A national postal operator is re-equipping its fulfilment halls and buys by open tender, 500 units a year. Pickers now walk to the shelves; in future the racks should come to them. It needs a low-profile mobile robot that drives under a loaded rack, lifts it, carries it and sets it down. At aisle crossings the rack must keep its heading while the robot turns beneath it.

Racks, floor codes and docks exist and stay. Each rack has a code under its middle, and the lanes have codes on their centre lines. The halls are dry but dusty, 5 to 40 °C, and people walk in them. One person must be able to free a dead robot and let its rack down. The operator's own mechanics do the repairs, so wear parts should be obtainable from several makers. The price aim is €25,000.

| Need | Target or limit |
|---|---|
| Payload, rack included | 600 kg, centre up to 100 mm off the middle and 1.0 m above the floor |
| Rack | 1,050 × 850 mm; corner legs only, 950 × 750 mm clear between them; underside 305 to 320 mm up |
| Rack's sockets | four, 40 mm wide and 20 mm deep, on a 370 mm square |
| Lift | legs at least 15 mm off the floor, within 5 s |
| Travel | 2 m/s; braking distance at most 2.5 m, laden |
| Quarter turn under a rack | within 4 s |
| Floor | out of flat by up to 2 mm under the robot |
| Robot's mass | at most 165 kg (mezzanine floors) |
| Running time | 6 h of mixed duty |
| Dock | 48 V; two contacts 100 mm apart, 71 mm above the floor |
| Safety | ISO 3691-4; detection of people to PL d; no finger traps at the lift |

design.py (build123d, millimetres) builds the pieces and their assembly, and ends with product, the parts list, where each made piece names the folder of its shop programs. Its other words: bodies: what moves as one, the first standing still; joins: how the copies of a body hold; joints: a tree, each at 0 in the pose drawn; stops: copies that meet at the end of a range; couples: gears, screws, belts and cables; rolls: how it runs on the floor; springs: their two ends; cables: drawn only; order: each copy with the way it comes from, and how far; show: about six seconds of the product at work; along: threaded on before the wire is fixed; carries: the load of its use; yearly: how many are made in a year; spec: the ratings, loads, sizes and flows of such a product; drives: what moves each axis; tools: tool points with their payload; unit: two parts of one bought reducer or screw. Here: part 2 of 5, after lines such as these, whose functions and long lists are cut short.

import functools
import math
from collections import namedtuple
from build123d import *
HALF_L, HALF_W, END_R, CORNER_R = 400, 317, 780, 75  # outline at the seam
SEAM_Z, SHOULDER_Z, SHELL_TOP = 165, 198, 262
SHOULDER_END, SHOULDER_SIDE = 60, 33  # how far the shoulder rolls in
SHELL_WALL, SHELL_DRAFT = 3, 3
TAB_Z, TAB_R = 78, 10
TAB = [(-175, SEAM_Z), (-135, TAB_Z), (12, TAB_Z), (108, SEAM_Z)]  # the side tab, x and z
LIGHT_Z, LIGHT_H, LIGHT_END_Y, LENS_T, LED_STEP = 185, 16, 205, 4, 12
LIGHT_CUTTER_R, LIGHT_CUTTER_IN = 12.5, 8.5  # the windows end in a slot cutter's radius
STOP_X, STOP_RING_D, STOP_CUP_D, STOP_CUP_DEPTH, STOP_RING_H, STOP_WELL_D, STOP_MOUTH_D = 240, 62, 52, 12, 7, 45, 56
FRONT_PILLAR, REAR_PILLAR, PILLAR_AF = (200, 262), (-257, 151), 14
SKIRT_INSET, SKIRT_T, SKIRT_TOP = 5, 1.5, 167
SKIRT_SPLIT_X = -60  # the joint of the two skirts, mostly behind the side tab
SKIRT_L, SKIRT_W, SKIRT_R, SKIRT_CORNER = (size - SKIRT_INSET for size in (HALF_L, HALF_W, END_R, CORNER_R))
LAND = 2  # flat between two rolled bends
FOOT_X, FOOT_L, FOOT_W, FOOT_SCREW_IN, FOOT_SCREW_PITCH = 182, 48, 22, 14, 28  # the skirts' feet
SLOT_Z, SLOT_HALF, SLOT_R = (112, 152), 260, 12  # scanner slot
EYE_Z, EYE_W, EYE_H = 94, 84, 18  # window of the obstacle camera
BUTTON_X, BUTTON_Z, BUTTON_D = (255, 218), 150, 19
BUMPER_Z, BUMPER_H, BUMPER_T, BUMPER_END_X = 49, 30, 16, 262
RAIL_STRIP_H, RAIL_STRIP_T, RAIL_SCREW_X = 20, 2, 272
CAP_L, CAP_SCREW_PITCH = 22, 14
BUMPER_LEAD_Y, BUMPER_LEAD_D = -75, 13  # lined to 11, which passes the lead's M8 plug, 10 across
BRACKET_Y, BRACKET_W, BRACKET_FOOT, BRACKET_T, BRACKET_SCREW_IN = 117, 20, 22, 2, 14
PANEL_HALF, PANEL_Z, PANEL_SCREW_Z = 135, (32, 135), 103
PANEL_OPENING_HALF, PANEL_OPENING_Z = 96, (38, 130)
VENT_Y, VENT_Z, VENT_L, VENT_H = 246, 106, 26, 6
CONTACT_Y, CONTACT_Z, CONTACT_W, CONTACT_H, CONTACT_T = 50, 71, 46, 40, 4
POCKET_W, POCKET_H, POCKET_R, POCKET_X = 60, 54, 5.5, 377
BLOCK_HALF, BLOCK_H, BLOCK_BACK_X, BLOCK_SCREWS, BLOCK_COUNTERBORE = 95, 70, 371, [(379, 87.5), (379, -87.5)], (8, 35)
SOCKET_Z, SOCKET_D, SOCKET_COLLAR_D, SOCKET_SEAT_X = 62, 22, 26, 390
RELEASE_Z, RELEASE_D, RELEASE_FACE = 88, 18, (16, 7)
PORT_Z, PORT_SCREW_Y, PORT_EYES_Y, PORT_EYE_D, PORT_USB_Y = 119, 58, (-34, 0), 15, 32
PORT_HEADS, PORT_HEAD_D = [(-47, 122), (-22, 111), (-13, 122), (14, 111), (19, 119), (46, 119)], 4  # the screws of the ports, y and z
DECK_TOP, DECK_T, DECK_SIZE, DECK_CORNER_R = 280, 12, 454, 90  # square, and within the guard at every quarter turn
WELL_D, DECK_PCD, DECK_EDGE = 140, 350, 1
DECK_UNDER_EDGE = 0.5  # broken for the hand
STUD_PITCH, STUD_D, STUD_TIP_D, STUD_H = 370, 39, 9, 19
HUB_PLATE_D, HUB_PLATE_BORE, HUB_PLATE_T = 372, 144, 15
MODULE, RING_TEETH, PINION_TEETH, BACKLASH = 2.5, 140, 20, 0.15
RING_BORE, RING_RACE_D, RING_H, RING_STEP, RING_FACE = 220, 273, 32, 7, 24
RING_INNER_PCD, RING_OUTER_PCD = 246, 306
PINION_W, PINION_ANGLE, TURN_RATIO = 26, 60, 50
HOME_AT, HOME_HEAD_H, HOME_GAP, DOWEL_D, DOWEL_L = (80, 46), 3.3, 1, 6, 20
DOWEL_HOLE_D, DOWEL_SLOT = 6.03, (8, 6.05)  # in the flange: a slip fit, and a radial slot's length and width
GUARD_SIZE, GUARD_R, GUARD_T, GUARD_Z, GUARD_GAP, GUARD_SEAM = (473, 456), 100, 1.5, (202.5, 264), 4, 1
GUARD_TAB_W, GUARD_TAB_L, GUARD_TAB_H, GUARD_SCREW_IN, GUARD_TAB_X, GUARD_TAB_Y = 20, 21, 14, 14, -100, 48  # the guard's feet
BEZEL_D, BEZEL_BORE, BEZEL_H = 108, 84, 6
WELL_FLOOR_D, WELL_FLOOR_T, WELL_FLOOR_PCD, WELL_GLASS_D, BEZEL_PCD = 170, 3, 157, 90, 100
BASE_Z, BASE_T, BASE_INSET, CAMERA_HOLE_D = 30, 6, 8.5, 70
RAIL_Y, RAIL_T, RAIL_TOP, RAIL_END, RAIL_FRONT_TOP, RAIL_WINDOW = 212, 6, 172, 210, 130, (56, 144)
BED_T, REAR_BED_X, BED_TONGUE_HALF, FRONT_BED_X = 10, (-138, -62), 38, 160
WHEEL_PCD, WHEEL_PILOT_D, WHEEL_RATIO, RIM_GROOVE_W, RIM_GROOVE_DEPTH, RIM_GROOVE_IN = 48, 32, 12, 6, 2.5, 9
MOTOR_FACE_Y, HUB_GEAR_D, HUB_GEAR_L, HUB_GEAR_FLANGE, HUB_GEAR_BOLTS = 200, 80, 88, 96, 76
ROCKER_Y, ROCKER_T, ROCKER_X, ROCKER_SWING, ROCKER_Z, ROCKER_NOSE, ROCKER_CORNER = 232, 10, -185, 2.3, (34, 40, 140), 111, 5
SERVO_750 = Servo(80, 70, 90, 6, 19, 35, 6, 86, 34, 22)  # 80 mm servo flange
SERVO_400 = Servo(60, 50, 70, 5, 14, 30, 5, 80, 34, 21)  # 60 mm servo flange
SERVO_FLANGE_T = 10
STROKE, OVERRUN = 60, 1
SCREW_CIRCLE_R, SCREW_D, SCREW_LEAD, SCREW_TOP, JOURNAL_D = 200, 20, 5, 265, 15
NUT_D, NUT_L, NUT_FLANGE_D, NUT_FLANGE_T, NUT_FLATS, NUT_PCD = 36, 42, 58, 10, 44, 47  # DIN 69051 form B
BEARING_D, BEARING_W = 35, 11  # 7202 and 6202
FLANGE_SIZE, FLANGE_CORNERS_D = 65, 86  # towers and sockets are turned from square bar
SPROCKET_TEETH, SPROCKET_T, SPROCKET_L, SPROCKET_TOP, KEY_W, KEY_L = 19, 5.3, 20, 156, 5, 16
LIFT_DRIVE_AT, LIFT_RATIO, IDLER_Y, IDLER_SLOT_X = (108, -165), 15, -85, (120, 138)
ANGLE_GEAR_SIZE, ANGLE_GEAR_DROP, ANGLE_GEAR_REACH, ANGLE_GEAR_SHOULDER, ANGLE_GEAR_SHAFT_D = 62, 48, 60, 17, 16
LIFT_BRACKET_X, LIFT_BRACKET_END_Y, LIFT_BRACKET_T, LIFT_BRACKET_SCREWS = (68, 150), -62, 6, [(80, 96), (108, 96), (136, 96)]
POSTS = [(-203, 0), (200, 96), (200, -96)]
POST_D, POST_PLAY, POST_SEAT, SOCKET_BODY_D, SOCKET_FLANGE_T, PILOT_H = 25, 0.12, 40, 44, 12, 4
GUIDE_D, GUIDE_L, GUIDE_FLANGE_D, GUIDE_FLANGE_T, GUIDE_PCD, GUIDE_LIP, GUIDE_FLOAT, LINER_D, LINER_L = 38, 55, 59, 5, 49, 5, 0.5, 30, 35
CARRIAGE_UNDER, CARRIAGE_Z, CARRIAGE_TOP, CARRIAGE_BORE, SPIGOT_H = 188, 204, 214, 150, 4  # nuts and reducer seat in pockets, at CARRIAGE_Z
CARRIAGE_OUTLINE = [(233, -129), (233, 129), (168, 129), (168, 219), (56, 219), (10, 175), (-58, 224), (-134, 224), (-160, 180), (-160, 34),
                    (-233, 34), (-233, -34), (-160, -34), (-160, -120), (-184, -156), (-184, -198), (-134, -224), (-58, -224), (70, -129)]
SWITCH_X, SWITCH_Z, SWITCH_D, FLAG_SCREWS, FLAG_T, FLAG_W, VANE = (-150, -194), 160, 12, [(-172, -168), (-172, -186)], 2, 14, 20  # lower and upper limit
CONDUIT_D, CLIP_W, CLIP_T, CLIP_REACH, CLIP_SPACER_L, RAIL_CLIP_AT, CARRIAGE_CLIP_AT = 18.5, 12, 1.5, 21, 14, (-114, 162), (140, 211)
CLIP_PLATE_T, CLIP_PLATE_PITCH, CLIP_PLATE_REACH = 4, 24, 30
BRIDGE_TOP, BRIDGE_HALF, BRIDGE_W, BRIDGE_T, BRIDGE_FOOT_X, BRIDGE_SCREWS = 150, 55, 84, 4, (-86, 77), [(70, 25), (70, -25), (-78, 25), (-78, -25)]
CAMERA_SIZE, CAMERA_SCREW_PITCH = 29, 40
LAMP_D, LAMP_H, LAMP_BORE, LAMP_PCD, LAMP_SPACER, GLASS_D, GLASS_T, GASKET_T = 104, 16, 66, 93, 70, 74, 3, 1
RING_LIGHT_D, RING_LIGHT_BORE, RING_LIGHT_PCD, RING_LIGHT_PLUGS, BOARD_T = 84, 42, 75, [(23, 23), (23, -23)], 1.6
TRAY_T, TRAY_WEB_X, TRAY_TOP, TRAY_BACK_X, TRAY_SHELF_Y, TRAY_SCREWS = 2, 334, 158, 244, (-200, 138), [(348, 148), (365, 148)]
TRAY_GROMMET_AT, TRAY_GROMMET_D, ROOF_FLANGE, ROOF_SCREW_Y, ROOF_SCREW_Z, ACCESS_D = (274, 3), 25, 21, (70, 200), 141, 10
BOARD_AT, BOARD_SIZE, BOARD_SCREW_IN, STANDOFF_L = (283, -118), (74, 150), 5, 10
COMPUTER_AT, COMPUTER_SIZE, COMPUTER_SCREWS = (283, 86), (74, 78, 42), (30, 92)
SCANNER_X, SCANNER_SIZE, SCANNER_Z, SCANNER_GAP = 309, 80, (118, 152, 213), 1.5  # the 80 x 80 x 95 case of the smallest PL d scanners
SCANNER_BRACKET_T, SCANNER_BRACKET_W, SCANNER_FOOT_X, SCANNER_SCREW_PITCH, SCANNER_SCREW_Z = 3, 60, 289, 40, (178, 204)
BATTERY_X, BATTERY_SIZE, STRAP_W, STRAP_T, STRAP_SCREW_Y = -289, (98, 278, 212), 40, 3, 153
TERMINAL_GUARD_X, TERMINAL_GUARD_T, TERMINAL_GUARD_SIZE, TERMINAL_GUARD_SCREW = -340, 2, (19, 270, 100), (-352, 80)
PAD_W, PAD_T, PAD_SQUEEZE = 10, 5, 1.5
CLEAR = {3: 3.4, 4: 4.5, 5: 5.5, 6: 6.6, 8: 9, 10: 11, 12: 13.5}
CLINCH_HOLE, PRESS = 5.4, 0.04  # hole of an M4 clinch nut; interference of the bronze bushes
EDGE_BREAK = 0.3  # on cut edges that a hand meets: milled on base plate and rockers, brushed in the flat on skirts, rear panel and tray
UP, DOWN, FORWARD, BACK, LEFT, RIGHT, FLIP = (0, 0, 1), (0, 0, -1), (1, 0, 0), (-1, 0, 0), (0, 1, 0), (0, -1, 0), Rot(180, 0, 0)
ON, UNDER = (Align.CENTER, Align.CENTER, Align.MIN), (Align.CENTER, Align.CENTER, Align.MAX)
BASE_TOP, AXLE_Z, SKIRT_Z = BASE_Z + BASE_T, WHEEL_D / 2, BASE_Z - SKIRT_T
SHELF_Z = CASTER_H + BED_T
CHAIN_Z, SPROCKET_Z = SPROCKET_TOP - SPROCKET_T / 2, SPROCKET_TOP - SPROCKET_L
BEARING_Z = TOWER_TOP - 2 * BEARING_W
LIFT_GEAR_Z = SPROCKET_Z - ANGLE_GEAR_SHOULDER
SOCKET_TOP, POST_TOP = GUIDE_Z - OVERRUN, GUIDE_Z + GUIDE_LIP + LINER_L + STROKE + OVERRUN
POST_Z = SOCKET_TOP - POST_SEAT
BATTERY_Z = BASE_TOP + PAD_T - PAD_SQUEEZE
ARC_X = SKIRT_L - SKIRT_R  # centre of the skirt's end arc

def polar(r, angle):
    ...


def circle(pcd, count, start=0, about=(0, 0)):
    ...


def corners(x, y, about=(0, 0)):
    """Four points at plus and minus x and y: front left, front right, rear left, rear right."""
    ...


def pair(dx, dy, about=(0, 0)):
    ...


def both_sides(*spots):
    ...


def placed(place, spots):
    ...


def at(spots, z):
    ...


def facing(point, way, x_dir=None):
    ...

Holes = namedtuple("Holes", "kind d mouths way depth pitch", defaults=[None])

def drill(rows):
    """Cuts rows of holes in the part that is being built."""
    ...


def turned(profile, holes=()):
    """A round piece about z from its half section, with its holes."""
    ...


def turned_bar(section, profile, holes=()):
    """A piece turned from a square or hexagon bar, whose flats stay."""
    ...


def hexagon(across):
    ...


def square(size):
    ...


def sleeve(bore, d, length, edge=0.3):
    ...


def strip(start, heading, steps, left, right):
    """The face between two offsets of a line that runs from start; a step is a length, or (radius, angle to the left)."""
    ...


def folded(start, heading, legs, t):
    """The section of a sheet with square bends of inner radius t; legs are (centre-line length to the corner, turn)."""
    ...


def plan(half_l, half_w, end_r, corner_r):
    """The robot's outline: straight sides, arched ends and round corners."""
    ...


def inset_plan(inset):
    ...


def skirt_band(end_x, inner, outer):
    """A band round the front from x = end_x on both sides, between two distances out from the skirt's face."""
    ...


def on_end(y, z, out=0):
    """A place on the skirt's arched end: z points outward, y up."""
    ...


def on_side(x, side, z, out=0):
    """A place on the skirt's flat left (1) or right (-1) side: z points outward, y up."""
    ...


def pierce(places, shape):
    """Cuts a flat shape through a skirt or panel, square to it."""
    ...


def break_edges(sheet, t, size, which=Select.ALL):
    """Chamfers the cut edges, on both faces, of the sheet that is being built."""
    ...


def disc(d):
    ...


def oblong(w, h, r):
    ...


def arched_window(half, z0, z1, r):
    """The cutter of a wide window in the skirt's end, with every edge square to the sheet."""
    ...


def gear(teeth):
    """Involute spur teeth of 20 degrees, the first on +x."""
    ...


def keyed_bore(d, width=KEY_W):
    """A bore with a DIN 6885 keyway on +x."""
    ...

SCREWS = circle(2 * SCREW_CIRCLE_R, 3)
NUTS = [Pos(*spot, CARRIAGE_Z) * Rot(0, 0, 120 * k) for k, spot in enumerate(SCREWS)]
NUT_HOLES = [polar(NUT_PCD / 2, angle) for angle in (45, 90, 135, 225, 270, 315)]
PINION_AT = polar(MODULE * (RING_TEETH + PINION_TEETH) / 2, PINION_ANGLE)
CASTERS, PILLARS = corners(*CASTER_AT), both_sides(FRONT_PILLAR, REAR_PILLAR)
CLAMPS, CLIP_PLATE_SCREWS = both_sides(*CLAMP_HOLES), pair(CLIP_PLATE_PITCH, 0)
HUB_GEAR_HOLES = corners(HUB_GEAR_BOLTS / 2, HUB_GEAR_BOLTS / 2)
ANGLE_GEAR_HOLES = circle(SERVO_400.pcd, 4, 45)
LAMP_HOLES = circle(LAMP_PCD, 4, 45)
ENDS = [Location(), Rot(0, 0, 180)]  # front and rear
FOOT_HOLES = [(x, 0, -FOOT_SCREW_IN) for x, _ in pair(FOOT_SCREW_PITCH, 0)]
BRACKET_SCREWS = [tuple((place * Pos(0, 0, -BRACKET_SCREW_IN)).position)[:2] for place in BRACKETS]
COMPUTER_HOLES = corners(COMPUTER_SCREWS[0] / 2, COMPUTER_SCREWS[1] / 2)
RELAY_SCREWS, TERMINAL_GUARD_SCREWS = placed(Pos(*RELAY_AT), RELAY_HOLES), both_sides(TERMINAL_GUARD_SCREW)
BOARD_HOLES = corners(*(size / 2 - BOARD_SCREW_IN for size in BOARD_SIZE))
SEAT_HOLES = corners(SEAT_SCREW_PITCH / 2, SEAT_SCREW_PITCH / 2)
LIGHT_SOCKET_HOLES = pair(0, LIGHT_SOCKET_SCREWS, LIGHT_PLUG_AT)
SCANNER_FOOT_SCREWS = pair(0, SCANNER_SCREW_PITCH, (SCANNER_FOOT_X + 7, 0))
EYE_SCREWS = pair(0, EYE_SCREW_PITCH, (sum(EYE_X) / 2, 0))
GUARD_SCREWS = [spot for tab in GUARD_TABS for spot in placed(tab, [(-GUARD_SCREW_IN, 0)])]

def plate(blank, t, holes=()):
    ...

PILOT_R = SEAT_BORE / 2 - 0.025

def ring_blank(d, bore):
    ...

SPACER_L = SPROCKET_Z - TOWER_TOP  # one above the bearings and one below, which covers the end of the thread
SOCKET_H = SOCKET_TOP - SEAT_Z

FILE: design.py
SOCKET = [(CLEAR[8] / 2, -PILOT_H), (PILOT_R, -PILOT_H, 1), (PILOT_R, 0), (FLANGE_CORNERS_D / 2, 0), (FLANGE_CORNERS_D / 2, SOCKET_FLANGE_T), (SOCKET_BODY_D / 2, SOCKET_FLANGE_T),
          (SOCKET_BODY_D / 2, SOCKET_H, 1), (POST_D / 2, SOCKET_H, 1), (POST_D / 2, SOCKET_H - POST_SEAT), (CLEAR[8] / 2, SOCKET_H - POST_SEAT)]
SOCKET_HOLES = [Holes("plain", CLEAR[6], at(SEAT_HOLES, 0), UP, SOCKET_FLANGE_T)]


def make_post_socket():
    return turned_bar(square(FLANGE_SIZE), SOCKET, SOCKET_HOLES)


POST_L = POST_TOP - POST_Z
POST_FOOT_D, POST_RUNNING_D = POST_D - 0.04, POST_D - POST_PLAY  # the bush closes by 0.03 as it is pressed in
POST = [(0, 0), (POST_FOOT_D / 2, 0, 1), (POST_FOOT_D / 2, POST_SEAT), (POST_RUNNING_D / 2, POST_SEAT), (POST_RUNNING_D / 2, POST_L, 1), (0, POST_L)]
POST_HOLES = [Holes("blind", 8, [(0, 0, 0)], UP, 20), Holes("blind", 6, [(0, 0, POST_L)], DOWN, 14)]


def make_guide_post():
    return turned(POST, POST_HOLES)


# One washer closes the posts, the pinion's shaft and the drive sprocket's shaft.
END_WASHER_D, END_WASHER_T = 29, 5
END_WASHER = sleeve(CLEAR[6], END_WASHER_D, END_WASHER_T, 0.5)[:3] + [(1.12 * 6, END_WASHER_T), (CLEAR[6] / 2, END_WASHER_T - 1.12 * 6 + CLEAR[6] / 2)]


def make_end_washer():
    return turned(END_WASHER)


GUIDE_TOP, LINER_TOP = GUIDE_L + GUIDE_FLANGE_T, GUIDE_LIP + LINER_L
GUIDE = [(POST_D / 2 + 0.75, 0, 0.5), (GUIDE_D / 2, 0, 0.5), (GUIDE_D / 2, GUIDE_L), (GUIDE_FLANGE_D / 2, GUIDE_L, 0.5), (GUIDE_FLANGE_D / 2, GUIDE_TOP, 0.5),
         (LINER_D / 2 + 0.5, GUIDE_TOP, 0.5), (LINER_D / 2 + 0.5, LINER_TOP + 2), (LINER_D / 2, LINER_TOP), (LINER_D / 2, GUIDE_LIP), (POST_D / 2 + 0.75, GUIDE_LIP)]
GUIDE_SCREWS = circle(GUIDE_PCD, 4, 45)
GUIDE_HOLES = [Holes("plain", 5 + 2 * GUIDE_FLOAT, at(GUIDE_SCREWS, GUIDE_TOP), DOWN, GUIDE_FLANGE_T)]


def make_guide_housing():
    return turned(GUIDE, GUIDE_HOLES)


LIFT_BRACKET_HOLES = [
    Holes("tap", 6, [(x, -RAIL_Y, z) for x, z in LIFT_BRACKET_SCREWS], (0, 1, 0), LIFT_BRACKET_T),
    Holes("plain", CLEAR[5], at(placed(Pos(*LIFT_DRIVE_AT), ANGLE_GEAR_HOLES), LIFT_GEAR_Z + LIFT_BRACKET_T), DOWN, LIFT_BRACKET_T),
]


def make_lift_bracket(holes=LIFT_BRACKET_HOLES):
    t, foot_z = LIFT_BRACKET_T, LIFT_BRACKET_SCREWS[0][1] - 12
    section = folded((t / 2 - RAIL_Y, foot_z), 90, [(LIFT_GEAR_Z + t / 2 - foot_z, -90), (LIFT_BRACKET_END_Y + RAIL_Y - t / 2, 0)], t)
    with BuildPart() as bracket:
        extrude(Plane.YZ.offset(LIFT_BRACKET_X[0]) * section, LIFT_BRACKET_X[1] - LIFT_BRACKET_X[0])
        fillet(bracket.edges().filter_by(Axis.Z).group_by(Axis.Y)[-1], 10)
        with BuildSketch(Plane.XY.offset(LIFT_GEAR_Z)):
            with Locations(LIFT_DRIVE_AT):
                Circle(SERVO_400.spigot / 2 + 0.15)
            with Locations((sum(IDLER_SLOT_X) / 2, IDLER_Y)):
                SlotCenterToCenter(IDLER_SLOT_X[1] - IDLER_SLOT_X[0], CLEAR[8])
        extrude(amount=t, mode=Mode.SUBTRACT)
        drill(holes)
    return bracket.part


IDLER_FOOT_Z, IDLER_BEARING_Z = LIFT_GEAR_Z + LIFT_BRACKET_T, round(CHAIN_Z - BEARING_W / 2, 2)
IDLER_SEAT, IDLER_BORE = IDLER_BEARING_Z - IDLER_FOOT_Z, 8.5
IDLER_STUD = [(IDLER_BORE / 2, 0, 0.3), (10.5, 0, 0.5), (10.5, IDLER_SEAT, 0.3), (JOURNAL_D / 2, IDLER_SEAT), (JOURNAL_D / 2, IDLER_SEAT + BEARING_W - 0.5, 0.5), (IDLER_BORE / 2, IDLER_SEAT + BEARING_W - 0.5, 0.3)]


def make_idler_stud():
    return turned(IDLER_STUD)


CARRIAGE_T, POCKET_ROOF = CARRIAGE_TOP - CARRIAGE_UNDER, CARRIAGE_TOP - CARRIAGE_Z
SPIGOT_D, NUT_POCKET_D, REDUCER_POCKET = RING_BORE - 0.05, NUT_FLANGE_D + 2, (ANGLE_GEAR_SIZE + 2, ANGLE_GEAR_SIZE + 2, 6)
CARRIAGE_OPENINGS = [(SCREWS, SCREW_D + 4), (POSTS, GUIDE_D + 2 * GUIDE_FLOAT), ([PINION_AT], SERVO_400.spigot), ([(0, 0)], CARRIAGE_BORE)]
CARRIAGE_HOLES = [
    Holes("tap", 8, at(circle(RING_INNER_PCD, 12, 15), CARRIAGE_TOP), DOWN, CARRIAGE_T),
    Holes("blind", 5, at([spot for centre in POSTS for spot in placed(Pos(*centre), GUIDE_SCREWS)] + GUARD_SCREWS, CARRIAGE_TOP), DOWN, 14),
    Holes("blind", 5, at(FLAG_SCREWS + placed(Pos(*CARRIAGE_CLIP_AT), CLIP_PLATE_SCREWS), CARRIAGE_UNDER), UP, 12),
    Holes("tap", SWITCH_D, at([HOME_AT], CARRIAGE_TOP + SPIGOT_H), DOWN, CARRIAGE_T + SPIGOT_H, 1),
    Holes("plain", CLEAR[6], at([spot for nut in NUTS for spot in placed(nut, NUT_HOLES)], CARRIAGE_TOP), DOWN, POCKET_ROOF),
    Holes("sunk", 5, at(placed(Pos(*PINION_AT), ANGLE_GEAR_HOLES), CARRIAGE_TOP), DOWN, POCKET_ROOF),
]


def carriage_outline():
    with BuildSketch() as outline:
        Polygon(*CARRIAGE_OUTLINE, align=None)
        fillet([v for v in outline.vertices() if abs(v.X) > SCREW_CIRCLE_R], 30)
        fillet([v for v in outline.vertices() if (round(v.X), round(v.Y)) in CARRIAGE_OUTLINE], 12)
    return outline.face()


def make_carriage():
    """Under 600 kg its nuts tilt less than 1 in 2000. Its spigot and the reducer's bore set the gears' centre distance."""
    with BuildPart() as carriage:
        extrude(Pos(0, 0, CARRIAGE_UNDER) * carriage_outline(), CARRIAGE_T, dir=UP)
        extrude(Pos(0, 0, CARRIAGE_TOP) * disc(SPIGOT_D), SPIGOT_H)
        with BuildSketch(Plane.XY.offset(CARRIAGE_UNDER)):
            with Locations(SCREWS):
                Circle(NUT_POCKET_D / 2)
            with Locations(PINION_AT):
                RectangleRounded(*REDUCER_POCKET)
        extrude(amount=CARRIAGE_Z - CARRIAGE_UNDER, mode=Mode.SUBTRACT)
        for spots, d in CARRIAGE_OPENINGS:
            with Locations(at(spots, CARRIAGE_TOP)):
                Hole(d / 2)
        drill(CARRIAGE_HOLES)
    return carriage.part


def make_lift_flag():
    """Hangs from the carriage, with a vane for each limit switch."""
    (x, start), y, t = FLAG_SCREWS[0], 5 - RAIL_Y, FLAG_T
    section = folded((start + 9, CARRIAGE_UNDER - t / 2), 180, [(start + 9 - y, 90), (CARRIAGE_UNDER - t / 2 - SWITCH_Z + STROKE + VANE / 2, 0)], t)
    with BuildPart() as flag:
        extrude(Plane.YZ.offset(x) * section, FLAG_W / 2, both=True)
        for switch_x, drop in zip(SWITCH_X, (0, STROKE)):
            reach = switch_x - x + math.copysign(VANE / 2, switch_x - x)
            with Locations((x + reach / 2, y, SWITCH_Z - drop)):
                Box(abs(reach), t, VANE)
        drill([Holes("plain", CLEAR[5], at(FLAG_SCREWS, CARRIAGE_UNDER), DOWN, t)])
    return flag.part


def make_lift_guard():
    """Rides on the carriage, and closes the gap under the raised deck."""
    t, (length, width), corner = GUARD_T, GUARD_SIZE, (GUARD_R, 90)
    side, end, half = length - 2 * GUARD_R, width - 2 * GUARD_R, (width - GUARD_SEAM) / 2 - GUARD_R
    band = strip((length / 2, GUARD_SEAM / 2), 90, [half, corner, side, corner, end, corner, side, corner, half], t, 0)
    return plate(Pos(0, 0, GUARD_Z[0]) * band, GUARD_Z[1] - GUARD_Z[0])


def make_guard_foot():
    """An angle that is spot welded inside the guard, whose outer face is x = 0, and screwed onto the carriage from above."""
    t = GUARD_T
    section = folded((-1.5 * t, GUARD_TAB_H), -90, [(GUARD_TAB_H - t / 2, -90), (GUARD_TAB_L - 1.5 * t, 0)], t)
    with BuildPart() as foot:
        extrude(Plane.XZ * section, GUARD_TAB_W / 2, both=True)
        drill([Holes("plain", CLEAR[5], [(-GUARD_SCREW_IN, 0, 0)], UP, t)])
    return foot.part


CLIP_PLATE_HOLES = [Holes("tap", 5, [(0, CLIP_PLATE_REACH, CLIP_PLATE_T)], DOWN, CLIP_PLATE_T)]


def clip_plate_blank():
    """Holds the conduit's clip clear of lever and tyre."""
    with BuildSketch() as blank:
        Polygon(*CLIP_PLATE_SCREWS[::-1], (0, CLIP_PLATE_REACH), align=None)
        offset(amount=CLIP_W / 2)
        with Locations(CLIP_PLATE_SCREWS):
            Circle(CLEAR[5] / 2, mode=Mode.SUBTRACT)
    return blank.face()


def make_clip_plate():
    return plate(clip_plate_blank(), CLIP_PLATE_T, CLIP_PLATE_HOLES)


# ---- Turntable and deck
PINION_BLANK = sleeve(ANGLE_GEAR_SHAFT_D, MODULE * (PINION_TEETH + 2), PINION_W, 0.5)


def make_pinion():
    with BuildPart() as pinion:
        extrude(gear(PINION_TEETH), PINION_W)
        add(turned(PINION_BLANK), mode=Mode.INTERSECT)
        extrude(keyed_bore(ANGLE_GEAR_SHAFT_D), PINION_W, mode=Mode.SUBTRACT)
    return pinion.part


RING_SCREWS, COUNTERBORE = circle(RING_OUTER_PCD, 12, 15), (15, 8.5)
DOWELS, WELL_FLOOR_SCREWS, BEZEL_SCREWS = pair(RING_OUTER_PCD, 0), circle(WELL_FLOOR_PCD, 4), circle(BEZEL_PCD, 4)
HUB_PLATE_HOLES = [Holes("tap", 8, at(circle(DECK_PCD, 8), HUB_PLATE_T), DOWN, HUB_PLATE_T), Holes("tap", 6, at([HOME_AT], HUB_PLATE_T), DOWN, HUB_PLATE_T),
                   Holes("blind", 4, at(WELL_FLOOR_SCREWS, 0), UP, 9)]


def make_turntable_flange():
    """The front dowel locates it, and the rear one only clocks it: its slot takes up the scatter of their distance."""
    with BuildPart() as flange:
        extrude(ring_blank(HUB_PLATE_D, HUB_PLATE_BORE), HUB_PLATE_T)
        with Locations(at(RING_SCREWS, HUB_PLATE_T)):
            CounterBoreHole(CLEAR[8] / 2, COUNTERBORE[0] / 2, COUNTERBORE[1])
        with BuildSketch():
            with Locations(DOWELS[1]):
                SlotOverall(*DOWEL_SLOT)
        extrude(amount=HUB_PLATE_T, mode=Mode.SUBTRACT)
        drill([*HUB_PLATE_HOLES, Holes("plain", DOWEL_HOLE_D, at(DOWELS[:1], HUB_PLATE_T), DOWN, HUB_PLATE_T)])
    return flange.part


def make_well_floor():
    """Shuts the well under the flange, and rises and turns with the deck, so nothing in reach of a finger moves against it."""
    return plate(ring_blank(WELL_FLOOR_D, BEZEL_BORE), WELL_FLOOR_T, [Holes("plain", CLEAR[d], at(spots, 0), UP, WELL_FLOOR_T) for d, spots in ((4, WELL_FLOOR_SCREWS), (3, BEZEL_SCREWS))])


BEZEL = [(WELL_GLASS_D / 2 + 0.5, 0, 0.3), (BEZEL_D / 2, 0, 0.3), (BEZEL_D / 2, BEZEL_H, 1), (BEZEL_BORE / 2, BEZEL_H, 1), (BEZEL_BORE / 2, GLASS_T + 0.3), (WELL_GLASS_D / 2 + 0.5, GLASS_T + 0.3)]
BEZEL_HOLES = [Holes("tap", 3, at(BEZEL_SCREWS, 0), UP, BEZEL_H)]


def make_well_bezel():
    return turned(BEZEL, BEZEL_HOLES)


STUDS = corners(STUD_PITCH / 2, STUD_PITCH / 2)
DECK_HOLES = [Holes("sunk", 8, at(circle(DECK_PCD, 8), DECK_T), DOWN, DECK_T), Holes("sunk", 8, at(STUDS, 0), UP, DECK_T)]


def deck_outline():
    return oblong(DECK_SIZE, DECK_SIZE, DECK_CORNER_R)


def make_deck():
    with BuildPart() as deck:
        extrude(deck_outline(), DECK_T)
        Hole(WELL_D / 2)
        chamfer(deck.edges().group_by(Axis.Z)[-1], DECK_EDGE)
        chamfer(deck.edges().group_by(Axis.Z)[0], DECK_UNDER_EDGE)
        drill(DECK_HOLES)
    return deck.part


STUD = [(0, 0), (STUD_D / 2, 0, 0.3), (STUD_D / 2, 3), (STUD_TIP_D / 2, STUD_H), (0, STUD_H)]
STUD_HOLES = [Holes("blind", 8, [(0, 0, 0)], UP, 10)]


def make_locating_stud():
    return turned(STUD, STUD_HOLES)


# ---- Shell and lights
def lean(z):
    return (z - SEAM_Z) * math.tan(math.radians(SHELL_DRAFT))


@functools.cache
def skin(wall, bottom):
    """The shell's body, or with a wall the room inside it: a drafted band, and a shoulder that rolls in towards the deck."""
    def row(z, end=0, side=0):
        inset = wall + lean(z)
        return Pos(0, 0, z) * plan(HALF_L - inset - end, HALF_W - inset - side, END_R - inset - end, CORNER_R - inset - 0.8 * side)

    quarter = [polar(1, angle) for angle in range(0, 91, 10)]
    shoulder = [row(SHOULDER_Z + (SHELL_TOP - wall - SHOULDER_Z) * up, (SHOULDER_END - wall) * (1 - out), (SHOULDER_SIDE - wall) * (1 - out)) for out, up in quarter]
    with BuildPart() as body:
        loft([row(bottom), shoulder[0]], ruled=True)
        loft(shoulder)
    return body.part


def shell_trim():
    """What is trimmed off the shell's lower edge, seen from the side."""
    with BuildSketch() as trim:
        Polygon((-HALF_L - 20, 0), (HALF_L + 20, 0), (HALF_L + 20, SEAM_Z), *TAB[::-1], (-HALF_L - 20, SEAM_Z), align=None)
        fillet([v for v in trim.vertices() if abs(v.X) < HALF_L], TAB_R)
    return trim.face()


LIGHT_R, LIGHT_CORNER_ANGLE = CORNER_R - lean(LIGHT_Z), math.degrees(math.asin((HALF_W - CORNER_R) / (END_R - CORNER_R)))

LIGHT_START = (HALF_L - END_R + polar(END_R - CORNER_R, LIGHT_CORNER_ANGLE)[0], lean(LIGHT_Z) - HALF_W)
LIGHT_TURN = 92 - LIGHT_CORNER_ANGLE
LIGHT_TAIL = round((-LIGHT_END_Y - LIGHT_START[1] - LIGHT_R + polar(LIGHT_R, LIGHT_TURN)[0]) / polar(1, LIGHT_TURN)[1])
LIGHTS = [Pos(0, 0, LIGHT_Z) * Rot(*turn) for turn in ((180, 0, 0), (0, 0, 0), (0, 0, 180), (0, 180, 0))]  # in the order of corners()


def light_band(inner, outer, past=0):
    """A band round the front right corner, between two depths under the shell's face."""
    return strip((LIGHT_START[0] - past, LIGHT_START[1]), 0, [past + 2, (LIGHT_R, LIGHT_TURN), LIGHT_TAIL + past - 8], inner, outer).moved(Pos(-2, 0))


def light_window():
    path = light_band(LIGHT_CUTTER_IN + LIGHT_CUTTER_R, LIGHT_CUTTER_IN - LIGHT_CUTTER_R)
    ends = [edge.center() for edge in path.edges() if abs(edge.length - 2 * LIGHT_CUTTER_R) < 0.01]
    with BuildSketch() as window:
        add(path)
        with Locations(ends):
            Circle(LIGHT_CUTTER_R)
    return window.face()


STOPS = [end * on_side(STOP_X, -1, SEAM_Z) for end in ENDS]
SHELL_HOLES = [Holes("plain", 6, at(PILLARS, SHELL_TOP), DOWN, 2 * SHELL_WALL)]


def shell_opening():
    return oblong(*(size + 2 * GUARD_GAP for size in GUARD_SIZE), GUARD_R + GUARD_GAP)


def make_shell():
    outside, inside, trim, window = skin(0, TAB_Z - 2), skin(SHELL_WALL, TAB_Z - 5), shell_trim(), light_window()
    opening = shell_opening()
    with BuildPart() as shell:
        add(outside)
        add(inside, mode=Mode.SUBTRACT)
        extrude(Plane.XZ * trim, 2 * HALF_W, both=True, mode=Mode.SUBTRACT)
        for stop in STOPS:
            extrude(stop * disc(STOP_RING_D + 2), 12, both=True, mode=Mode.SUBTRACT)
        for light in LIGHTS:
            extrude(light * window, LIGHT_H / 2, both=True, mode=Mode.SUBTRACT)
        extrude(Pos(0, 0, SHELL_TOP) * opening, 2 * SHELL_WALL, both=True, mode=Mode.SUBTRACT)
        drill(SHELL_HOLES)
    return shell.part


def make_corner_lens():
    with BuildPart() as lens:
        extrude(light_band(LENS_T, 0, 8), LIGHT_H / 2 - 0.2, both=True)
    return lens.part


PILLAR_L, PILLAR_STEM = SHELL_TOP - SHELL_WALL - SHELF_Z, BED_T - 0.5
FRONT_PILLAR_L, FRONT_PILLAR_STEM = SHELL_TOP - SHELL_WALL - BASE_TOP, BASE_T + 1.5


def pillar_profile(length, stem):
    return [(0, -stem), (4, -stem, 0.8), (4, -1.5), (3.1, -1.5), (3.1, 0), (PILLAR_AF / 1.73, 0), (PILLAR_AF / 1.73, length), (0, length)]


def pillar_tap(length):
    return Holes("blind", 5, [(0, 0, length)], DOWN, 12)


def make_shell_pillar():
    return turned_bar(hexagon(PILLAR_AF), pillar_profile(PILLAR_L, PILLAR_STEM), [pillar_tap(PILLAR_L)])


def make_front_pillar():
    return turned_bar(hexagon(PILLAR_AF), pillar_profile(FRONT_PILLAR_L, FRONT_PILLAR_STEM), [pillar_tap(FRONT_PILLAR_L)])


# The button's crown stands 9 above the ring, and 4 when latched; the flared mouth lets fingers at its rim.
STOP_THREAD, STOP_HOLE_D, STOP_NUT_H = (1 - STOP_CUP_DEPTH, -3), 22.3, 8
STOP_NOTCH = (13, 3.2)  # reach and width of the keyway of IEC 60947-5-1
STOP_CUP = [(STOP_HOLE_D / 2, -STOP_CUP_DEPTH, 0.3), (STOP_CUP_D / 2, -STOP_CUP_DEPTH, STOP_CUP_DEPTH + STOP_THREAD[0]),
            (STOP_CUP_D / 2, STOP_THREAD[1]), (STOP_CUP_D / 2 - 1.2, STOP_THREAD[1]), (STOP_CUP_D / 2 - 1.2, 0), (STOP_RING_D / 2, 0), (STOP_RING_D / 2, STOP_RING_H, 1),
            (STOP_MOUTH_D / 2, STOP_RING_H), (STOP_WELL_D / 2, 0), (STOP_WELL_D / 2, 3 - STOP_CUP_DEPTH), (STOP_HOLE_D / 2, 3 - STOP_CUP_DEPTH)]
STOP_NUT = sleeve(STOP_CUP_D, STOP_RING_D - 3, STOP_NUT_H, 0.5)


def make_stop_cup():
    with BuildPart() as cup:
        add(turned(STOP_CUP))
        Box(*STOP_NOTCH, STOP_CUP_DEPTH, align=(Align.MIN, Align.CENTER, Align.MAX), mode=Mode.SUBTRACT)
    return cup.part


def make_stop_cup_nut():
    return turned(STOP_NUT)


# ---- Skirts, bumper and rear panel; the rear pieces are drawn facing +x and turned round
def skirt(end_x):
    """Half of the black lower body: rolled sheet, with an ear for its stop button."""
    with BuildPart() as half:
        extrude(Pos(0, 0, SKIRT_Z) * skirt_band(end_x, -SKIRT_T, 0), SKIRT_TOP - SKIRT_Z)
        extrude(STOPS[0] * disc(STOP_RING_D), -SKIRT_T)
        pierce(STOPS[:1], disc(STOP_CUP_D + 0.4))
    return half.part


def make_skirt_foot():
    """An angle that is spot welded inside the skirt, and screwed onto the base from above."""
    t = SKIRT_T
    with BuildPart() as foot:
        extrude(Plane.YZ * folded((FOOT_W, -t / 2), 180, [(FOOT_W - t / 2, 90), (FOOT_W - t / 2, 0)], t), FOOT_L / 2, both=True)
        drill([Holes("plain", CLEAR[5], FOOT_HOLES, (0, 1, 0), t)])
    return foot.part


BUTTONS = [on_side(x, 1, BUTTON_Z) for x in BUTTON_X]
RAIL_NUTS = [on_end(0, BUMPER_Z), *(on_side(RAIL_SCREW_X, side, BUMPER_Z) for side in (1, -1))]
BRACKET_SPOTS = [on_end(y, BUMPER_Z) for y in (BRACKET_Y, -BRACKET_Y)]
CAPS = [on_side(BUMPER_END_X - CAP_L / 2, side, BUMPER_Z) for side in (1, -1)]
CAP_NUTS = [cap * Pos(*spot) for cap in CAPS for spot in pair(0, CAP_SCREW_PITCH)]
PANEL_NUTS = [on_end(y, PANEL_SCREW_Z) for y in (BRACKET_Y, -BRACKET_Y)]
PORT_SCREWS = [on_end(y, PORT_Z) for y in (PORT_SCREW_Y, -PORT_SCREW_Y)]
BUMPER_LEAD = on_end(BUMPER_LEAD_Y, BUMPER_Z)


def make_front_skirt(edge=EDGE_BREAK):
    half, slot = skirt(SKIRT_SPLIT_X + 0.5), arched_window(SLOT_HALF, *SLOT_Z, SLOT_R)
    with BuildPart() as front:
        add(half)
        add(slot, mode=Mode.SUBTRACT)
        pierce([on_end(0, EYE_Z)], oblong(EYE_W, EYE_H, 6))
        break_edges(front, SKIRT_T, edge)
        pierce(BUTTONS, disc(BUTTON_D + 0.2))
        pierce(RAIL_NUTS + CAP_NUTS, disc(CLINCH_HOLE))
        pierce(BRACKET_SPOTS, disc(CLEAR[4]))
        pierce([BUMPER_LEAD], disc(BUMPER_LEAD_D))
    return front.part


def make_rear_skirt(edge=EDGE_BREAK):
    half, opening = skirt(0.5 - SKIRT_SPLIT_X), arched_window(PANEL_OPENING_HALF, *PANEL_OPENING_Z, 6)
    with BuildPart() as rear:
        add(half)
        add(opening, mode=Mode.SUBTRACT)
        break_edges(rear, SKIRT_T, edge)
        for y in (VENT_Y, -VENT_Y):
            pierce([on_end(y, VENT_Z)], oblong(VENT_L, VENT_H, 2.5))
            break_edges(rear, SKIRT_T, edge, Select.LAST)
        pierce(PANEL_NUTS, disc(CLINCH_HOLE))
        pierce(BRACKET_SPOTS, disc(CLEAR[4]))
    return rear.part


def end_band(y0, y1, inner, outer, land=LAND):
    """A band on the skirt's arched end from y0 to y1, with a short flat at each end."""
    a, b = (math.degrees(math.asin(y / SKIRT_R)) for y in (y0 + land, y1 - land))
    start = Vector(ARC_X, 0) + Vector(*polar(SKIRT_R, a)) - Vector(*polar(land, a + 90))
    return strip((start.X, start.Y), a + 90, [land, (SKIRT_R, b - a), land], -inner, -outer)


def make_rear_panel(edge=EDGE_BREAK):
    with BuildPart() as panel:
        extrude(Pos(0, 0, PANEL_Z[0]) * end_band(-PANEL_HALF, PANEL_HALF, 0, SKIRT_T), PANEL_Z[1] - PANEL_Z[0])
        pierce([on_end(y, CONTACT_Z) for y in (CONTACT_Y, -CONTACT_Y)], oblong(POCKET_W, POCKET_H, POCKET_R))
        pierce([on_end(0, SOCKET_Z)], disc(SOCKET_COLLAR_D + 2))
        pierce([on_end(y, PORT_Z) for y in PORT_EYES_Y], disc(PORT_EYE_D + 1))
        pierce([on_end(PORT_USB_Y, PORT_Z)], oblong(16, 8, 1.5))
        pierce([on_end(*spot) for spot in PORT_HEADS], disc(PORT_HEAD_D + 1))
        pierce([on_end(0, RELEASE_Z)], oblong(*(size + 1 for size in RELEASE_FACE), 3))
        break_edges(panel, SKIRT_T, edge)
        pierce(PANEL_NUTS + BRACKET_SPOTS + PORT_SCREWS, disc(CLEAR[4]))
    return panel.part


def make_bumper_rail():
    with BuildPart() as rail:
        extrude(Pos(0, 0, BUMPER_Z) * skirt_band(BUMPER_END_X + 1, 0, RAIL_STRIP_T), RAIL_STRIP_H / 2, both=True)
        pierce(RAIL_NUTS + BRACKET_SPOTS, disc(CLEAR[4]))
        pierce([BUMPER_LEAD], disc(BUMPER_LEAD_D))
    return rail.part


CAP_CORNER_R, CAP_EDGE, CAP_COUNTERBORE = 4, 3, (8, 5)


def make_bumper_cap():
    with BuildPart() as cap:
        extrude(oblong(CAP_L, BUMPER_H, CAP_CORNER_R), BUMPER_T)
        fillet(cap.edges().group_by(Axis.Z)[-1], CAP_EDGE)
        with Locations(at(pair(0, CAP_SCREW_PITCH), BUMPER_T)):
            CounterBoreHole(CLEAR[4] / 2, CAP_COUNTERBORE[0] / 2, CAP_COUNTERBORE[1])
    return cap.part


BRACKET_NUT = facing((0, BUMPER_Z - BASE_TOP, -BRACKET_T), DOWN)
SKIRT_BRACKET_HOLES = [Holes("plain", CLINCH_HOLE, [tuple(BRACKET_NUT.position)], UP, BRACKET_T), Holes("plain", CLEAR[4], [(0, 0, -BRACKET_SCREW_IN)], (0, 1, 0), BRACKET_T)]


def make_skirt_bracket(holes=SKIRT_BRACKET_HOLES):
    t, high = BRACKET_T, BUMPER_Z - BASE_TOP + 8
    with BuildPart() as bracket:
        extrude(Plane.YZ * folded((high, -t / 2), 180, [(high - t / 2, 90), (BRACKET_FOOT - t / 2, 0)], t), BRACKET_W / 2, both=True)
        drill(holes)
    return bracket.part


CONTACTS = [(y, CONTACT_Z) for y in (CONTACT_Y, -CONTACT_Y)]
BLOCK_HOLES = [Holes("plain", CLEAR[6], [(POCKET_X, y, z) for y, z in CONTACTS], (-1, 0, 0), POCKET_X - BLOCK_BACK_X),
               Holes("tap", SOCKET_D, [(SOCKET_SEAT_X, 0, SOCKET_Z)], (-1, 0, 0), SOCKET_SEAT_X - BLOCK_BACK_X, 1.5),
               Holes("tap", RELEASE_D, [(SKIRT_L, 0, RELEASE_Z)], (-1, 0, 0), SKIRT_L - BLOCK_BACK_X, 1),
               Holes("plain", CLEAR[4], at(BLOCK_SCREWS, BASE_TOP), UP, BLOCK_H - BLOCK_COUNTERBORE[1]),
               Holes("plain", BLOCK_COUNTERBORE[0], at(BLOCK_SCREWS, BASE_TOP + BLOCK_H), DOWN, BLOCK_COUNTERBORE[1])]


def block_outline():
    with BuildSketch() as outline:
        with Locations((ARC_X, 0)):
            Circle(SKIRT_R - SKIRT_T - 0.5)
        with Locations((BLOCK_BACK_X, 0)):
            Rectangle(50, 2 * BLOCK_HALF, align=(Align.MIN, Align.CENTER), mode=Mode.INTERSECT)
    return outline.face()


def make_charging_block():
    with BuildPart() as block:
        extrude(Pos(0, 0, BASE_TOP) * block_outline(), BLOCK_H)
        with BuildSketch(Plane.YZ.offset(POCKET_X)):
            with Locations(CONTACTS):
                RectangleRounded(POCKET_W, POCKET_H, POCKET_R)
        extrude(amount=30, mode=Mode.SUBTRACT)
        extrude(Plane.YZ.offset(SOCKET_SEAT_X) * Pos(0, SOCKET_Z) * disc(SOCKET_COLLAR_D + 1), 10, mode=Mode.SUBTRACT)
        drill(BLOCK_HOLES)
    return block.part


CONTACT_HOLES = [Holes("plain", 6, [(0, 0, CONTACT_T)], DOWN, CONTACT_T)]


def contact_blank():
    return oblong(CONTACT_W, CONTACT_H, 2)


def make_charging_contact():
    return plate(contact_blank(), CONTACT_T, CONTACT_HOLES)


# ---- Carriers of cameras and electrics
BRIDGE_FEET = at(BRIDGE_SCREWS[:2], BASE_TOP) + at(BRIDGE_SCREWS[2:], SHELF_Z)  # the rear foot stands on the rear bed
BRIDGE_HOLES = [Holes("tap", 3, at(circle(CAMERA_SCREW_PITCH, 4), BRIDGE_TOP), DOWN, BRIDGE_T), Holes("tap", 4, at(LAMP_HOLES, BRIDGE_TOP), DOWN, BRIDGE_T),
                Holes("plain", CLEAR[5], BRIDGE_FEET, UP, BRIDGE_T)]


def make_camera_bridge(holes=BRIDGE_HOLES):
    t = BRIDGE_T
    (back, front), leg_x = BRIDGE_FOOT_X, BRIDGE_HALF + t / 2
    section = folded((back, SHELF_Z + t / 2), 0, [(-back - leg_x, 90), (BRIDGE_TOP - SHELF_Z - t, -90), (2 * leg_x, -90), (BRIDGE_TOP - BASE_TOP - t, 90), (front - leg_x, 0)], t)
    with BuildPart() as bridge:
        extrude(Plane.XZ * section, BRIDGE_W / 2, both=True)
        drill(holes)
    return bridge.part


GLASS_SEAT = LAMP_H - GLASS_T - GASKET_T - 0.5
LAMP = [(LAMP_BORE / 2, 0, 0.5), (LAMP_D / 2, 0, 0.5), (LAMP_D / 2, LAMP_H, 1), (GLASS_D / 2 + 1, LAMP_H, 0.5), (GLASS_D / 2 + 1, GLASS_SEAT), (LAMP_BORE / 2, GLASS_SEAT)]
RING_LIGHT_HOLES = circle(RING_LIGHT_PCD, 4)
LAMP_HOUSING_HOLES = [Holes("plain", CLEAR[4], at(LAMP_HOLES, LAMP_H), DOWN, LAMP_H), Holes("blind", 3, at(RING_LIGHT_HOLES, 0), UP, 7)]


def make_lamp_housing():
    return turned(LAMP, LAMP_HOUSING_HOLES)


def make_window_gasket():
    return plate(ring_blank(GLASS_D, LAMP_BORE), GASKET_T)


def make_ring_light():
    return plate(ring_blank(RING_LIGHT_D, RING_LIGHT_BORE), BOARD_T, [Holes("plain", 3.2, at(RING_LIGHT_HOLES, 0), UP, BOARD_T)])


def make_control_board():
    return plate(oblong(*BOARD_SIZE, 2), BOARD_T, [Holes("plain", 3.2, at(BOARD_HOLES, 0), UP, BOARD_T)])


STANDOFFS = placed(Pos(*BOARD_AT), BOARD_HOLES)
TRAY_FEET = both_sides(*TRAY_SCREWS)
TRAY_NUTS = placed(Pos(*COMPUTER_AT), COMPUTER_HOLES) + SCANNER_FOOT_SCREWS + LIGHT_SOCKET_HOLES
TRAY_HOLES = [Holes("plain", d, at(spots, TRAY_TOP), DOWN, TRAY_T) for d, spots in ((CLINCH_HOLE, TRAY_NUTS), (4.2, STANDOFFS))]
ROOF_NUTS = [(TRAY_WEB_X, side * y, ROOF_SCREW_Z) for side in (1, -1) for y in ROOF_SCREW_Y]
TRAY_HOLES += [Holes("plain", CLINCH_HOLE, ROOF_NUTS, (1, 0, 0), TRAY_T)]


def make_front_tray(holes=TRAY_HOLES, edge=EDGE_BREAK):
    """Floor and back of the scanner slot, and behind them the shelf for computer and control board."""
    t = TRAY_T
    section = folded((HALF_L, SHELF_Z + t / 2), 180, [(HALF_L - TRAY_WEB_X - t / 2, -90), (TRAY_TOP - SHELF_Z - t, 90), (TRAY_WEB_X + t / 2 - TRAY_BACK_X, 0)], t)
    with BuildPart() as tray:
        extrude(Plane.XZ * section, SLOT_HALF, both=True)
        extrude(inset_plan(BASE_INSET), TRAY_TOP, mode=Mode.INTERSECT)
        for y, align in zip(TRAY_SHELF_Y, (Align.MAX, Align.MIN)):
            with Locations((0, y, TRAY_TOP - 3 * t)):
                Box(2 * HALF_L, HALF_W, 3 * t, align=(Align.CENTER, align, Align.MIN), mode=Mode.SUBTRACT)
        with Locations((SCANNER_X - SCANNER_GAP, 0, SCANNER_Z[0] - SCANNER_GAP)):  # the scanner hangs in this window
            Box(SCANNER_SIZE, SCANNER_SIZE + 2 * SCANNER_GAP, TRAY_TOP, align=(Align.MIN, Align.CENTER, Align.MIN), mode=Mode.SUBTRACT)
        break_edges(tray, t, edge)
        drill([Holes("plain", CLEAR[5], at(TRAY_FEET, SHELF_Z), UP, t), Holes("plain", CLEAR[4], at(EYE_SCREWS, SHELF_Z), UP, t),
               Holes("plain", ACCESS_D, at(BRACKET_SCREWS[:2], SHELF_Z), UP, t), Holes("plain", TRAY_GROMMET_D, at([TRAY_GROMMET_AT], TRAY_TOP), DOWN, t), *holes])
    return tray.part


def roof_holes(side):
    """The screws below and their driver pass here."""
    return [Holes("plain", ACCESS_D, at([spot for spot in TRAY_FEET + BRACKET_SCREWS[:2] if side * spot[1] > 0], SLOT_Z[1]), UP, TRAY_T)]


def make_slot_roof(holes=roof_holes(1)):
    """Closes the scanner slot above, left of the scanner."""
    t, x, z, inner = TRAY_T, TRAY_WEB_X + TRAY_T, SLOT_Z[1] + TRAY_T, SCANNER_SIZE / 2 + SCANNER_GAP
    section = folded((x + t / 2, z - ROOF_FLANGE), 90, [(ROOF_FLANGE - t / 2, -90), (HALF_L - x, 0)], t)
    with BuildPart() as roof:
        extrude(Plane.XZ.offset(-inner) * section, SLOT_HALF - 10 - inner, dir=LEFT)
        extrude(inset_plan(BASE_INSET), z, mode=Mode.INTERSECT)
        drill([Holes("plain", CLEAR[4], ROOF_NUTS[:2], (1, 0, 0), 2 * t), *holes])
    return roof.part


def make_right_slot_roof(holes=roof_holes(-1)):
    left = make_slot_roof(holes=())
    with BuildPart() as roof:
        mirror(left, Plane.XZ)
        drill(holes)
    return roof.part


SCANNER_SCREWS = [(SCANNER_X - SCANNER_BRACKET_T, y, z) for _, y in SCANNER_FOOT_SCREWS for z in SCANNER_SCREW_Z]
SCANNER_FOOT_HOLES = [Holes("plain", CLEAR[4], at(SCANNER_FOOT_SCREWS, TRAY_TOP), UP, SCANNER_BRACKET_T)]


def make_scanner_bracket(holes=SCANNER_FOOT_HOLES):
    t = SCANNER_BRACKET_T
    section = folded((SCANNER_FOOT_X, TRAY_TOP + t / 2), 0, [(SCANNER_X - t / 2 - SCANNER_FOOT_X, 90), (SCANNER_Z[2] - TRAY_TOP - t / 2, 0)], t)
    with BuildPart() as bracket:
        extrude(Plane.XZ * section, SCANNER_BRACKET_W / 2, both=True)
        drill([Holes("plain", CLEAR[4], SCANNER_SCREWS, (1, 0, 0), t), *holes])
    return bracket.part


def make_terminal_guard():
    """An insulating wall 29 behind the charging block. Its terminals and leads lie on one side, and the battery is lowered past the other."""
    t, (foot, width, height) = TERMINAL_GUARD_T, TERMINAL_GUARD_SIZE
    section = folded((TERMINAL_GUARD_X - foot, BASE_TOP + t / 2), 0, [(foot - t / 2, 90), (height - t / 2, 0)], t)
    with BuildPart() as guard:
        extrude(Plane.XZ * section, width / 2, both=True)
        fillet(guard.edges().filter_by(Axis.X).group_by(Axis.Z)[-1], 10)
        drill([Holes("plain", CLEAR[4], at(TERMINAL_GUARD_SCREWS, BASE_TOP), UP, t)])
    return guard.part


STRAP_HOLES = [Holes("plain", CLEAR[6], at(pair(0, 2 * STRAP_SCREW_Y), 0), UP, STRAP_T)]


def make_battery_strap(holes=STRAP_HOLES):
    t, half = STRAP_T, BATTERY_SIZE[1] / 2 + 0.5 + STRAP_T / 2
    foot, leg = STRAP_SCREW_Y + 9 - half, BATTERY_Z + BATTERY_SIZE[2] - STRAP_T - SHELF_Z
    with BuildPart() as strap:
        extrude(Plane.YZ * folded((-half - foot, t / 2), 0, [(foot, 90), (leg, -90), (2 * half, -90), (leg, 90), (foot, 0)], t), STRAP_W / 2, both=True)
        drill(holes)
    return strap.part


PAD = (BATTERY_SIZE[0] - 6, BATTERY_SIZE[1] - 6, PAD_W + 3)  # length, width and corner


def make_battery_pad():
    """A frame of foam under the battery's edge, which the strap squeezes."""
    with BuildPart() as pad:
        with BuildSketch():
            RectangleRounded(*PAD)
            offset(amount=-PAD_W, mode=Mode.SUBTRACT)
        extrude(amount=PAD_T)
    return pad.part


# ---- Bought drive parts, drawn to their catalogue outlines
def servo_section(servo):
    """The square frame, with a channel at each corner for the flange screws."""
    with BuildSketch() as section:
        Rectangle(servo.frame, servo.frame)
        with Locations(circle(servo.pcd + 12, 4, 45)):
            Circle(servo.screw + 6, mode=Mode.SUBTRACT)
    return section.face()


def make_servo_stator(servo):
    """The mounting face is z = 0 and the shaft points to +z."""
    with BuildPart() as stator:
        extrude(oblong(servo.frame, servo.frame, 8), -SERVO_FLANGE_T)
        extrude(servo_section(servo), -servo.stator_l)
        Cylinder(servo.spigot / 2 - 0.02, 3, align=ON)
        with Locations((-servo.frame / 2, 0, 12 - servo.stator_l)):  # power and brake socket
            Box(24, 18, 18)
        Hole(servo.shaft / 2 + 0.05)
        with Locations((0, 0, -14)):
            Cylinder(servo.frame / 4 + 0.5, servo.stator_l - 26, align=UNDER, mode=Mode.SUBTRACT)
        drill([Holes("plain", CLEAR[servo.screw], at(circle(servo.pcd, 4, 45), 0), DOWN, SERVO_FLANGE_T)])
    return stator.part


def make_servo_brake(servo):
    with BuildPart() as brake:
        extrude(Pos(0, 0, -servo.stator_l) * servo_section(servo), -servo.brake_l)
        chamfer(brake.edges().group_by(Axis.Z)[-1], 0.8)
        Hole(servo.shaft / 2 + 0.05)
        with Locations((0, 0, -servo.stator_l - 20)):
            Cylinder(servo.frame / 3 + 0.5, 5, align=UNDER, mode=Mode.SUBTRACT)
    return brake.part


def make_servo_encoder(servo):
    z = -servo.stator_l - servo.brake_l
    with BuildPart() as encoder:
        with Locations((0, 0, z)):
            Cylinder(servo.frame / 2 - 5, servo.encoder_l, align=UNDER)
        fillet(encoder.edges().group_by(Axis.Z)[0], 3)
        with Locations((5 - servo.frame / 2, 0, z - 9)):  # signal socket
            Box(24, 14, 14)
        with Locations((0, 0, z)):
            Cylinder(servo.shaft / 2 + 0.5, 9, align=UNDER, mode=Mode.SUBTRACT)
    return encoder.part


def make_servo_rotor(servo):
    """Shaft with its key, magnets and brake disc."""
    with BuildPart() as rotor:
        with Locations((0, 0, servo.shaft_l)):
            Cylinder(servo.shaft / 2, servo.shaft_l + servo.stator_l + servo.brake_l + 8, align=UNDER)
        chamfer(rotor.edges().group_by(Axis.Z)[-1], 0.5)
        for z, r, length in ((-14.05, servo.frame / 4, servo.stator_l - 26.1), (-servo.stator_l - 20.5, servo.frame / 3, 4)):
            with Locations((0, 0, z)):
                Cylinder(r, length, align=UNDER)
        with Locations((0, 0, 8)):
            Box(servo.shaft / 2 + 0.4 * servo.key, servo.key, servo.shaft_l - 12, align=(Align.MIN, Align.CENTER, Align.MIN))
    return rotor.part


def make_reducer_input(servo, length):
    """The keyed input hub and its sun pinion, in the motor's frame."""
    with BuildPart() as hub:
        with Locations((0, 0, 4)):
            Cylinder(servo.shaft / 2 + 5, servo.shaft_l - 2, align=ON)
            Cylinder(7, length - 4, align=ON)
        extrude(keyed_bore(servo.shaft, servo.key), servo.shaft_l, mode=Mode.SUBTRACT)
    return hub.part


HUB_GEAR_SEAT = ROCKER_Y - MOTOR_FACE_Y
HUB_GEAR_TAPS = [Holes("tap", 6, at(circle(SERVO_750.pcd, 4, 45), 0), UP, 14), Holes("tap", 8, at(HUB_GEAR_HOLES, HUB_GEAR_SEAT), DOWN, 10)]
HUB_OUTPUT_TAPS = [Holes("tap", 8, at(circle(WHEEL_PCD, 6), HUB_GEAR_L), DOWN, 13)]


def make_hub_reducer_housing():
    with BuildPart() as housing:
        extrude(oblong(SERVO_750.frame, SERVO_750.frame, 8), HUB_GEAR_SEAT - 14)
        Cylinder(HUB_GEAR_D / 2 - 0.02, HUB_GEAR_L - 8, align=ON)
        chamfer(housing.edges().group_by(Axis.Z)[-1], 1)
        extrude(Pos(0, 0, HUB_GEAR_SEAT) * oblong(HUB_GEAR_FLANGE, HUB_GEAR_FLANGE, 10), -10)
        add(turned([(0, 0), (35, 0), (35, 3.95), (14.55, 3.95), (14.55, 37.05), (30.05, 37.05), (30.05, 50), (34, 50), (34, 70), (30.05, 70), (30.05, HUB_GEAR_L), (0, HUB_GEAR_L)]), mode=Mode.SUBTRACT)
        drill(HUB_GEAR_TAPS)
    return housing.part


def make_hub_reducer_output():
    """Planet carrier, main bearings and wheel flange."""
    top = HUB_GEAR_L
    return turned([(7.5, 38), (30, 38), (30, 50.05), (33.95, 50.05), (33.95, 69.95), (30, 69.95), (30, top - 7.5), (32, top - 7.5), (32, top, 0.5),
                   (WHEEL_PILOT_D / 2 - 0.02, top), (WHEEL_PILOT_D / 2 - 0.02, top + 6, 0.5), (0, top + 6), (0, 50.5), (7.5, 50.5)], HUB_OUTPUT_TAPS)


# The right-angle reducers: output face at z = 0, shaft up, motor toward +x.
ANGLE_MOTOR = facing((ANGLE_GEAR_REACH, 0, -ANGLE_GEAR_DROP), (-1, 0, 0), (0, 0, -1))
ANGLE_GEAR_TAPS = [Holes("tap", 5, at(ANGLE_GEAR_HOLES, 0), DOWN, 13),
                   Holes("tap", 5, [(ANGLE_GEAR_REACH, y, z - ANGLE_GEAR_DROP) for y, z in ANGLE_GEAR_HOLES], (-1, 0, 0), 13)]


def make_angle_reducer_housing():
    size = ANGLE_GEAR_SIZE
    with BuildPart() as housing:
        extrude(oblong(size, size, 6), -ANGLE_GEAR_DROP - size / 2)
        Cylinder(SERVO_400.spigot / 2 - 0.02, 5, align=ON)
        extrude(ANGLE_MOTOR * oblong(size - 2, size - 2, 6), 16)
        extrude(ANGLE_MOTOR * disc(size - 10), ANGLE_GEAR_REACH - 20)
        add(ANGLE_MOTOR * turned([(0, 0), (25, 0), (25, 3.95), (12.05, 3.95), (12.05, 32.05), (7.5, 32.05), (7.5, ANGLE_GEAR_REACH), (0, ANGLE_GEAR_REACH)]), mode=Mode.SUBTRACT)
        add(turned([(0, -70), (10.05, -70), (10.05, -34), (22.05, -34), (22.05, -14), (10.05, -14), (10.05, 5), (0, 5)]), mode=Mode.SUBTRACT)
        drill(ANGLE_GEAR_TAPS)
    return housing.part


def shaft_end_tap(hub):
    return [Holes("tap", 6, [(0, 0, ANGLE_GEAR_SHOULDER + hub - 0.5)], DOWN, 14)]


def make_angle_reducer_output(hub):
    """The keyed shaft ends just inside a hub of that length."""
    r, top = ANGLE_GEAR_SHAFT_D / 2 - 0.005, ANGLE_GEAR_SHOULDER + hub - 0.5
    with BuildPart() as shaft:
        add(turned([(0, -69.5), (10, -69.5), (10, -33.95), (22, -33.95), (22, -14.05), (10, -14.05), (10, ANGLE_GEAR_SHOULDER), (r, ANGLE_GEAR_SHOULDER), (r, top, 0.5), (0, top)], shaft_end_tap(hub)))
        with Locations((r - 3, 0, ANGLE_GEAR_SHOULDER + 2)):
            Box(KEY_W, KEY_W - 0.02, hub - 4, align=(Align.MIN, Align.CENTER, Align.MIN))
    return shaft.part


LOCKNUT_T = 8.6
LOCKNUT_Z = BEARING_Z - SPACER_L - LOCKNUT_T
SCREW_FOOT, SCREW_THREAD_TOP = LOCKNUT_Z - 3, BEARING_Z - SPACER_L / 2


def make_ball_screw():
    with BuildPart() as screw:
        add(turned([(0, SCREW_FOOT), (JOURNAL_D / 2, SCREW_FOOT, 0.7), (JOURNAL_D / 2, SPROCKET_TOP), (SCREW_D / 2, SPROCKET_TOP), (SCREW_D / 2, SCREW_TOP, 1), (0, SCREW_TOP)]))
        with Locations((JOURNAL_D / 2 - 3, 0, SPROCKET_Z + 2)):
            Box(KEY_W, KEY_W, KEY_L, align=(Align.MIN, Align.CENTER, Align.MIN), mode=Mode.SUBTRACT)
    return screw.part


NUT_TAPS = [Holes("tap", 6, at(NUT_HOLES, 0), DOWN, NUT_FLANGE_T)]

def make_ball_nut():
    with BuildPart() as nut:
        Cylinder(NUT_FLANGE_D / 2, NUT_FLANGE_T, align=UNDER)
        Box(NUT_FLATS, NUT_FLANGE_D + 2, NUT_FLANGE_T, align=UNDER, mode=Mode.INTERSECT)
        Cylinder(NUT_D / 2, NUT_L, align=UNDER)
        Hole(SCREW_D / 2 + 0.03)
        drill(NUT_TAPS)
    return nut.part
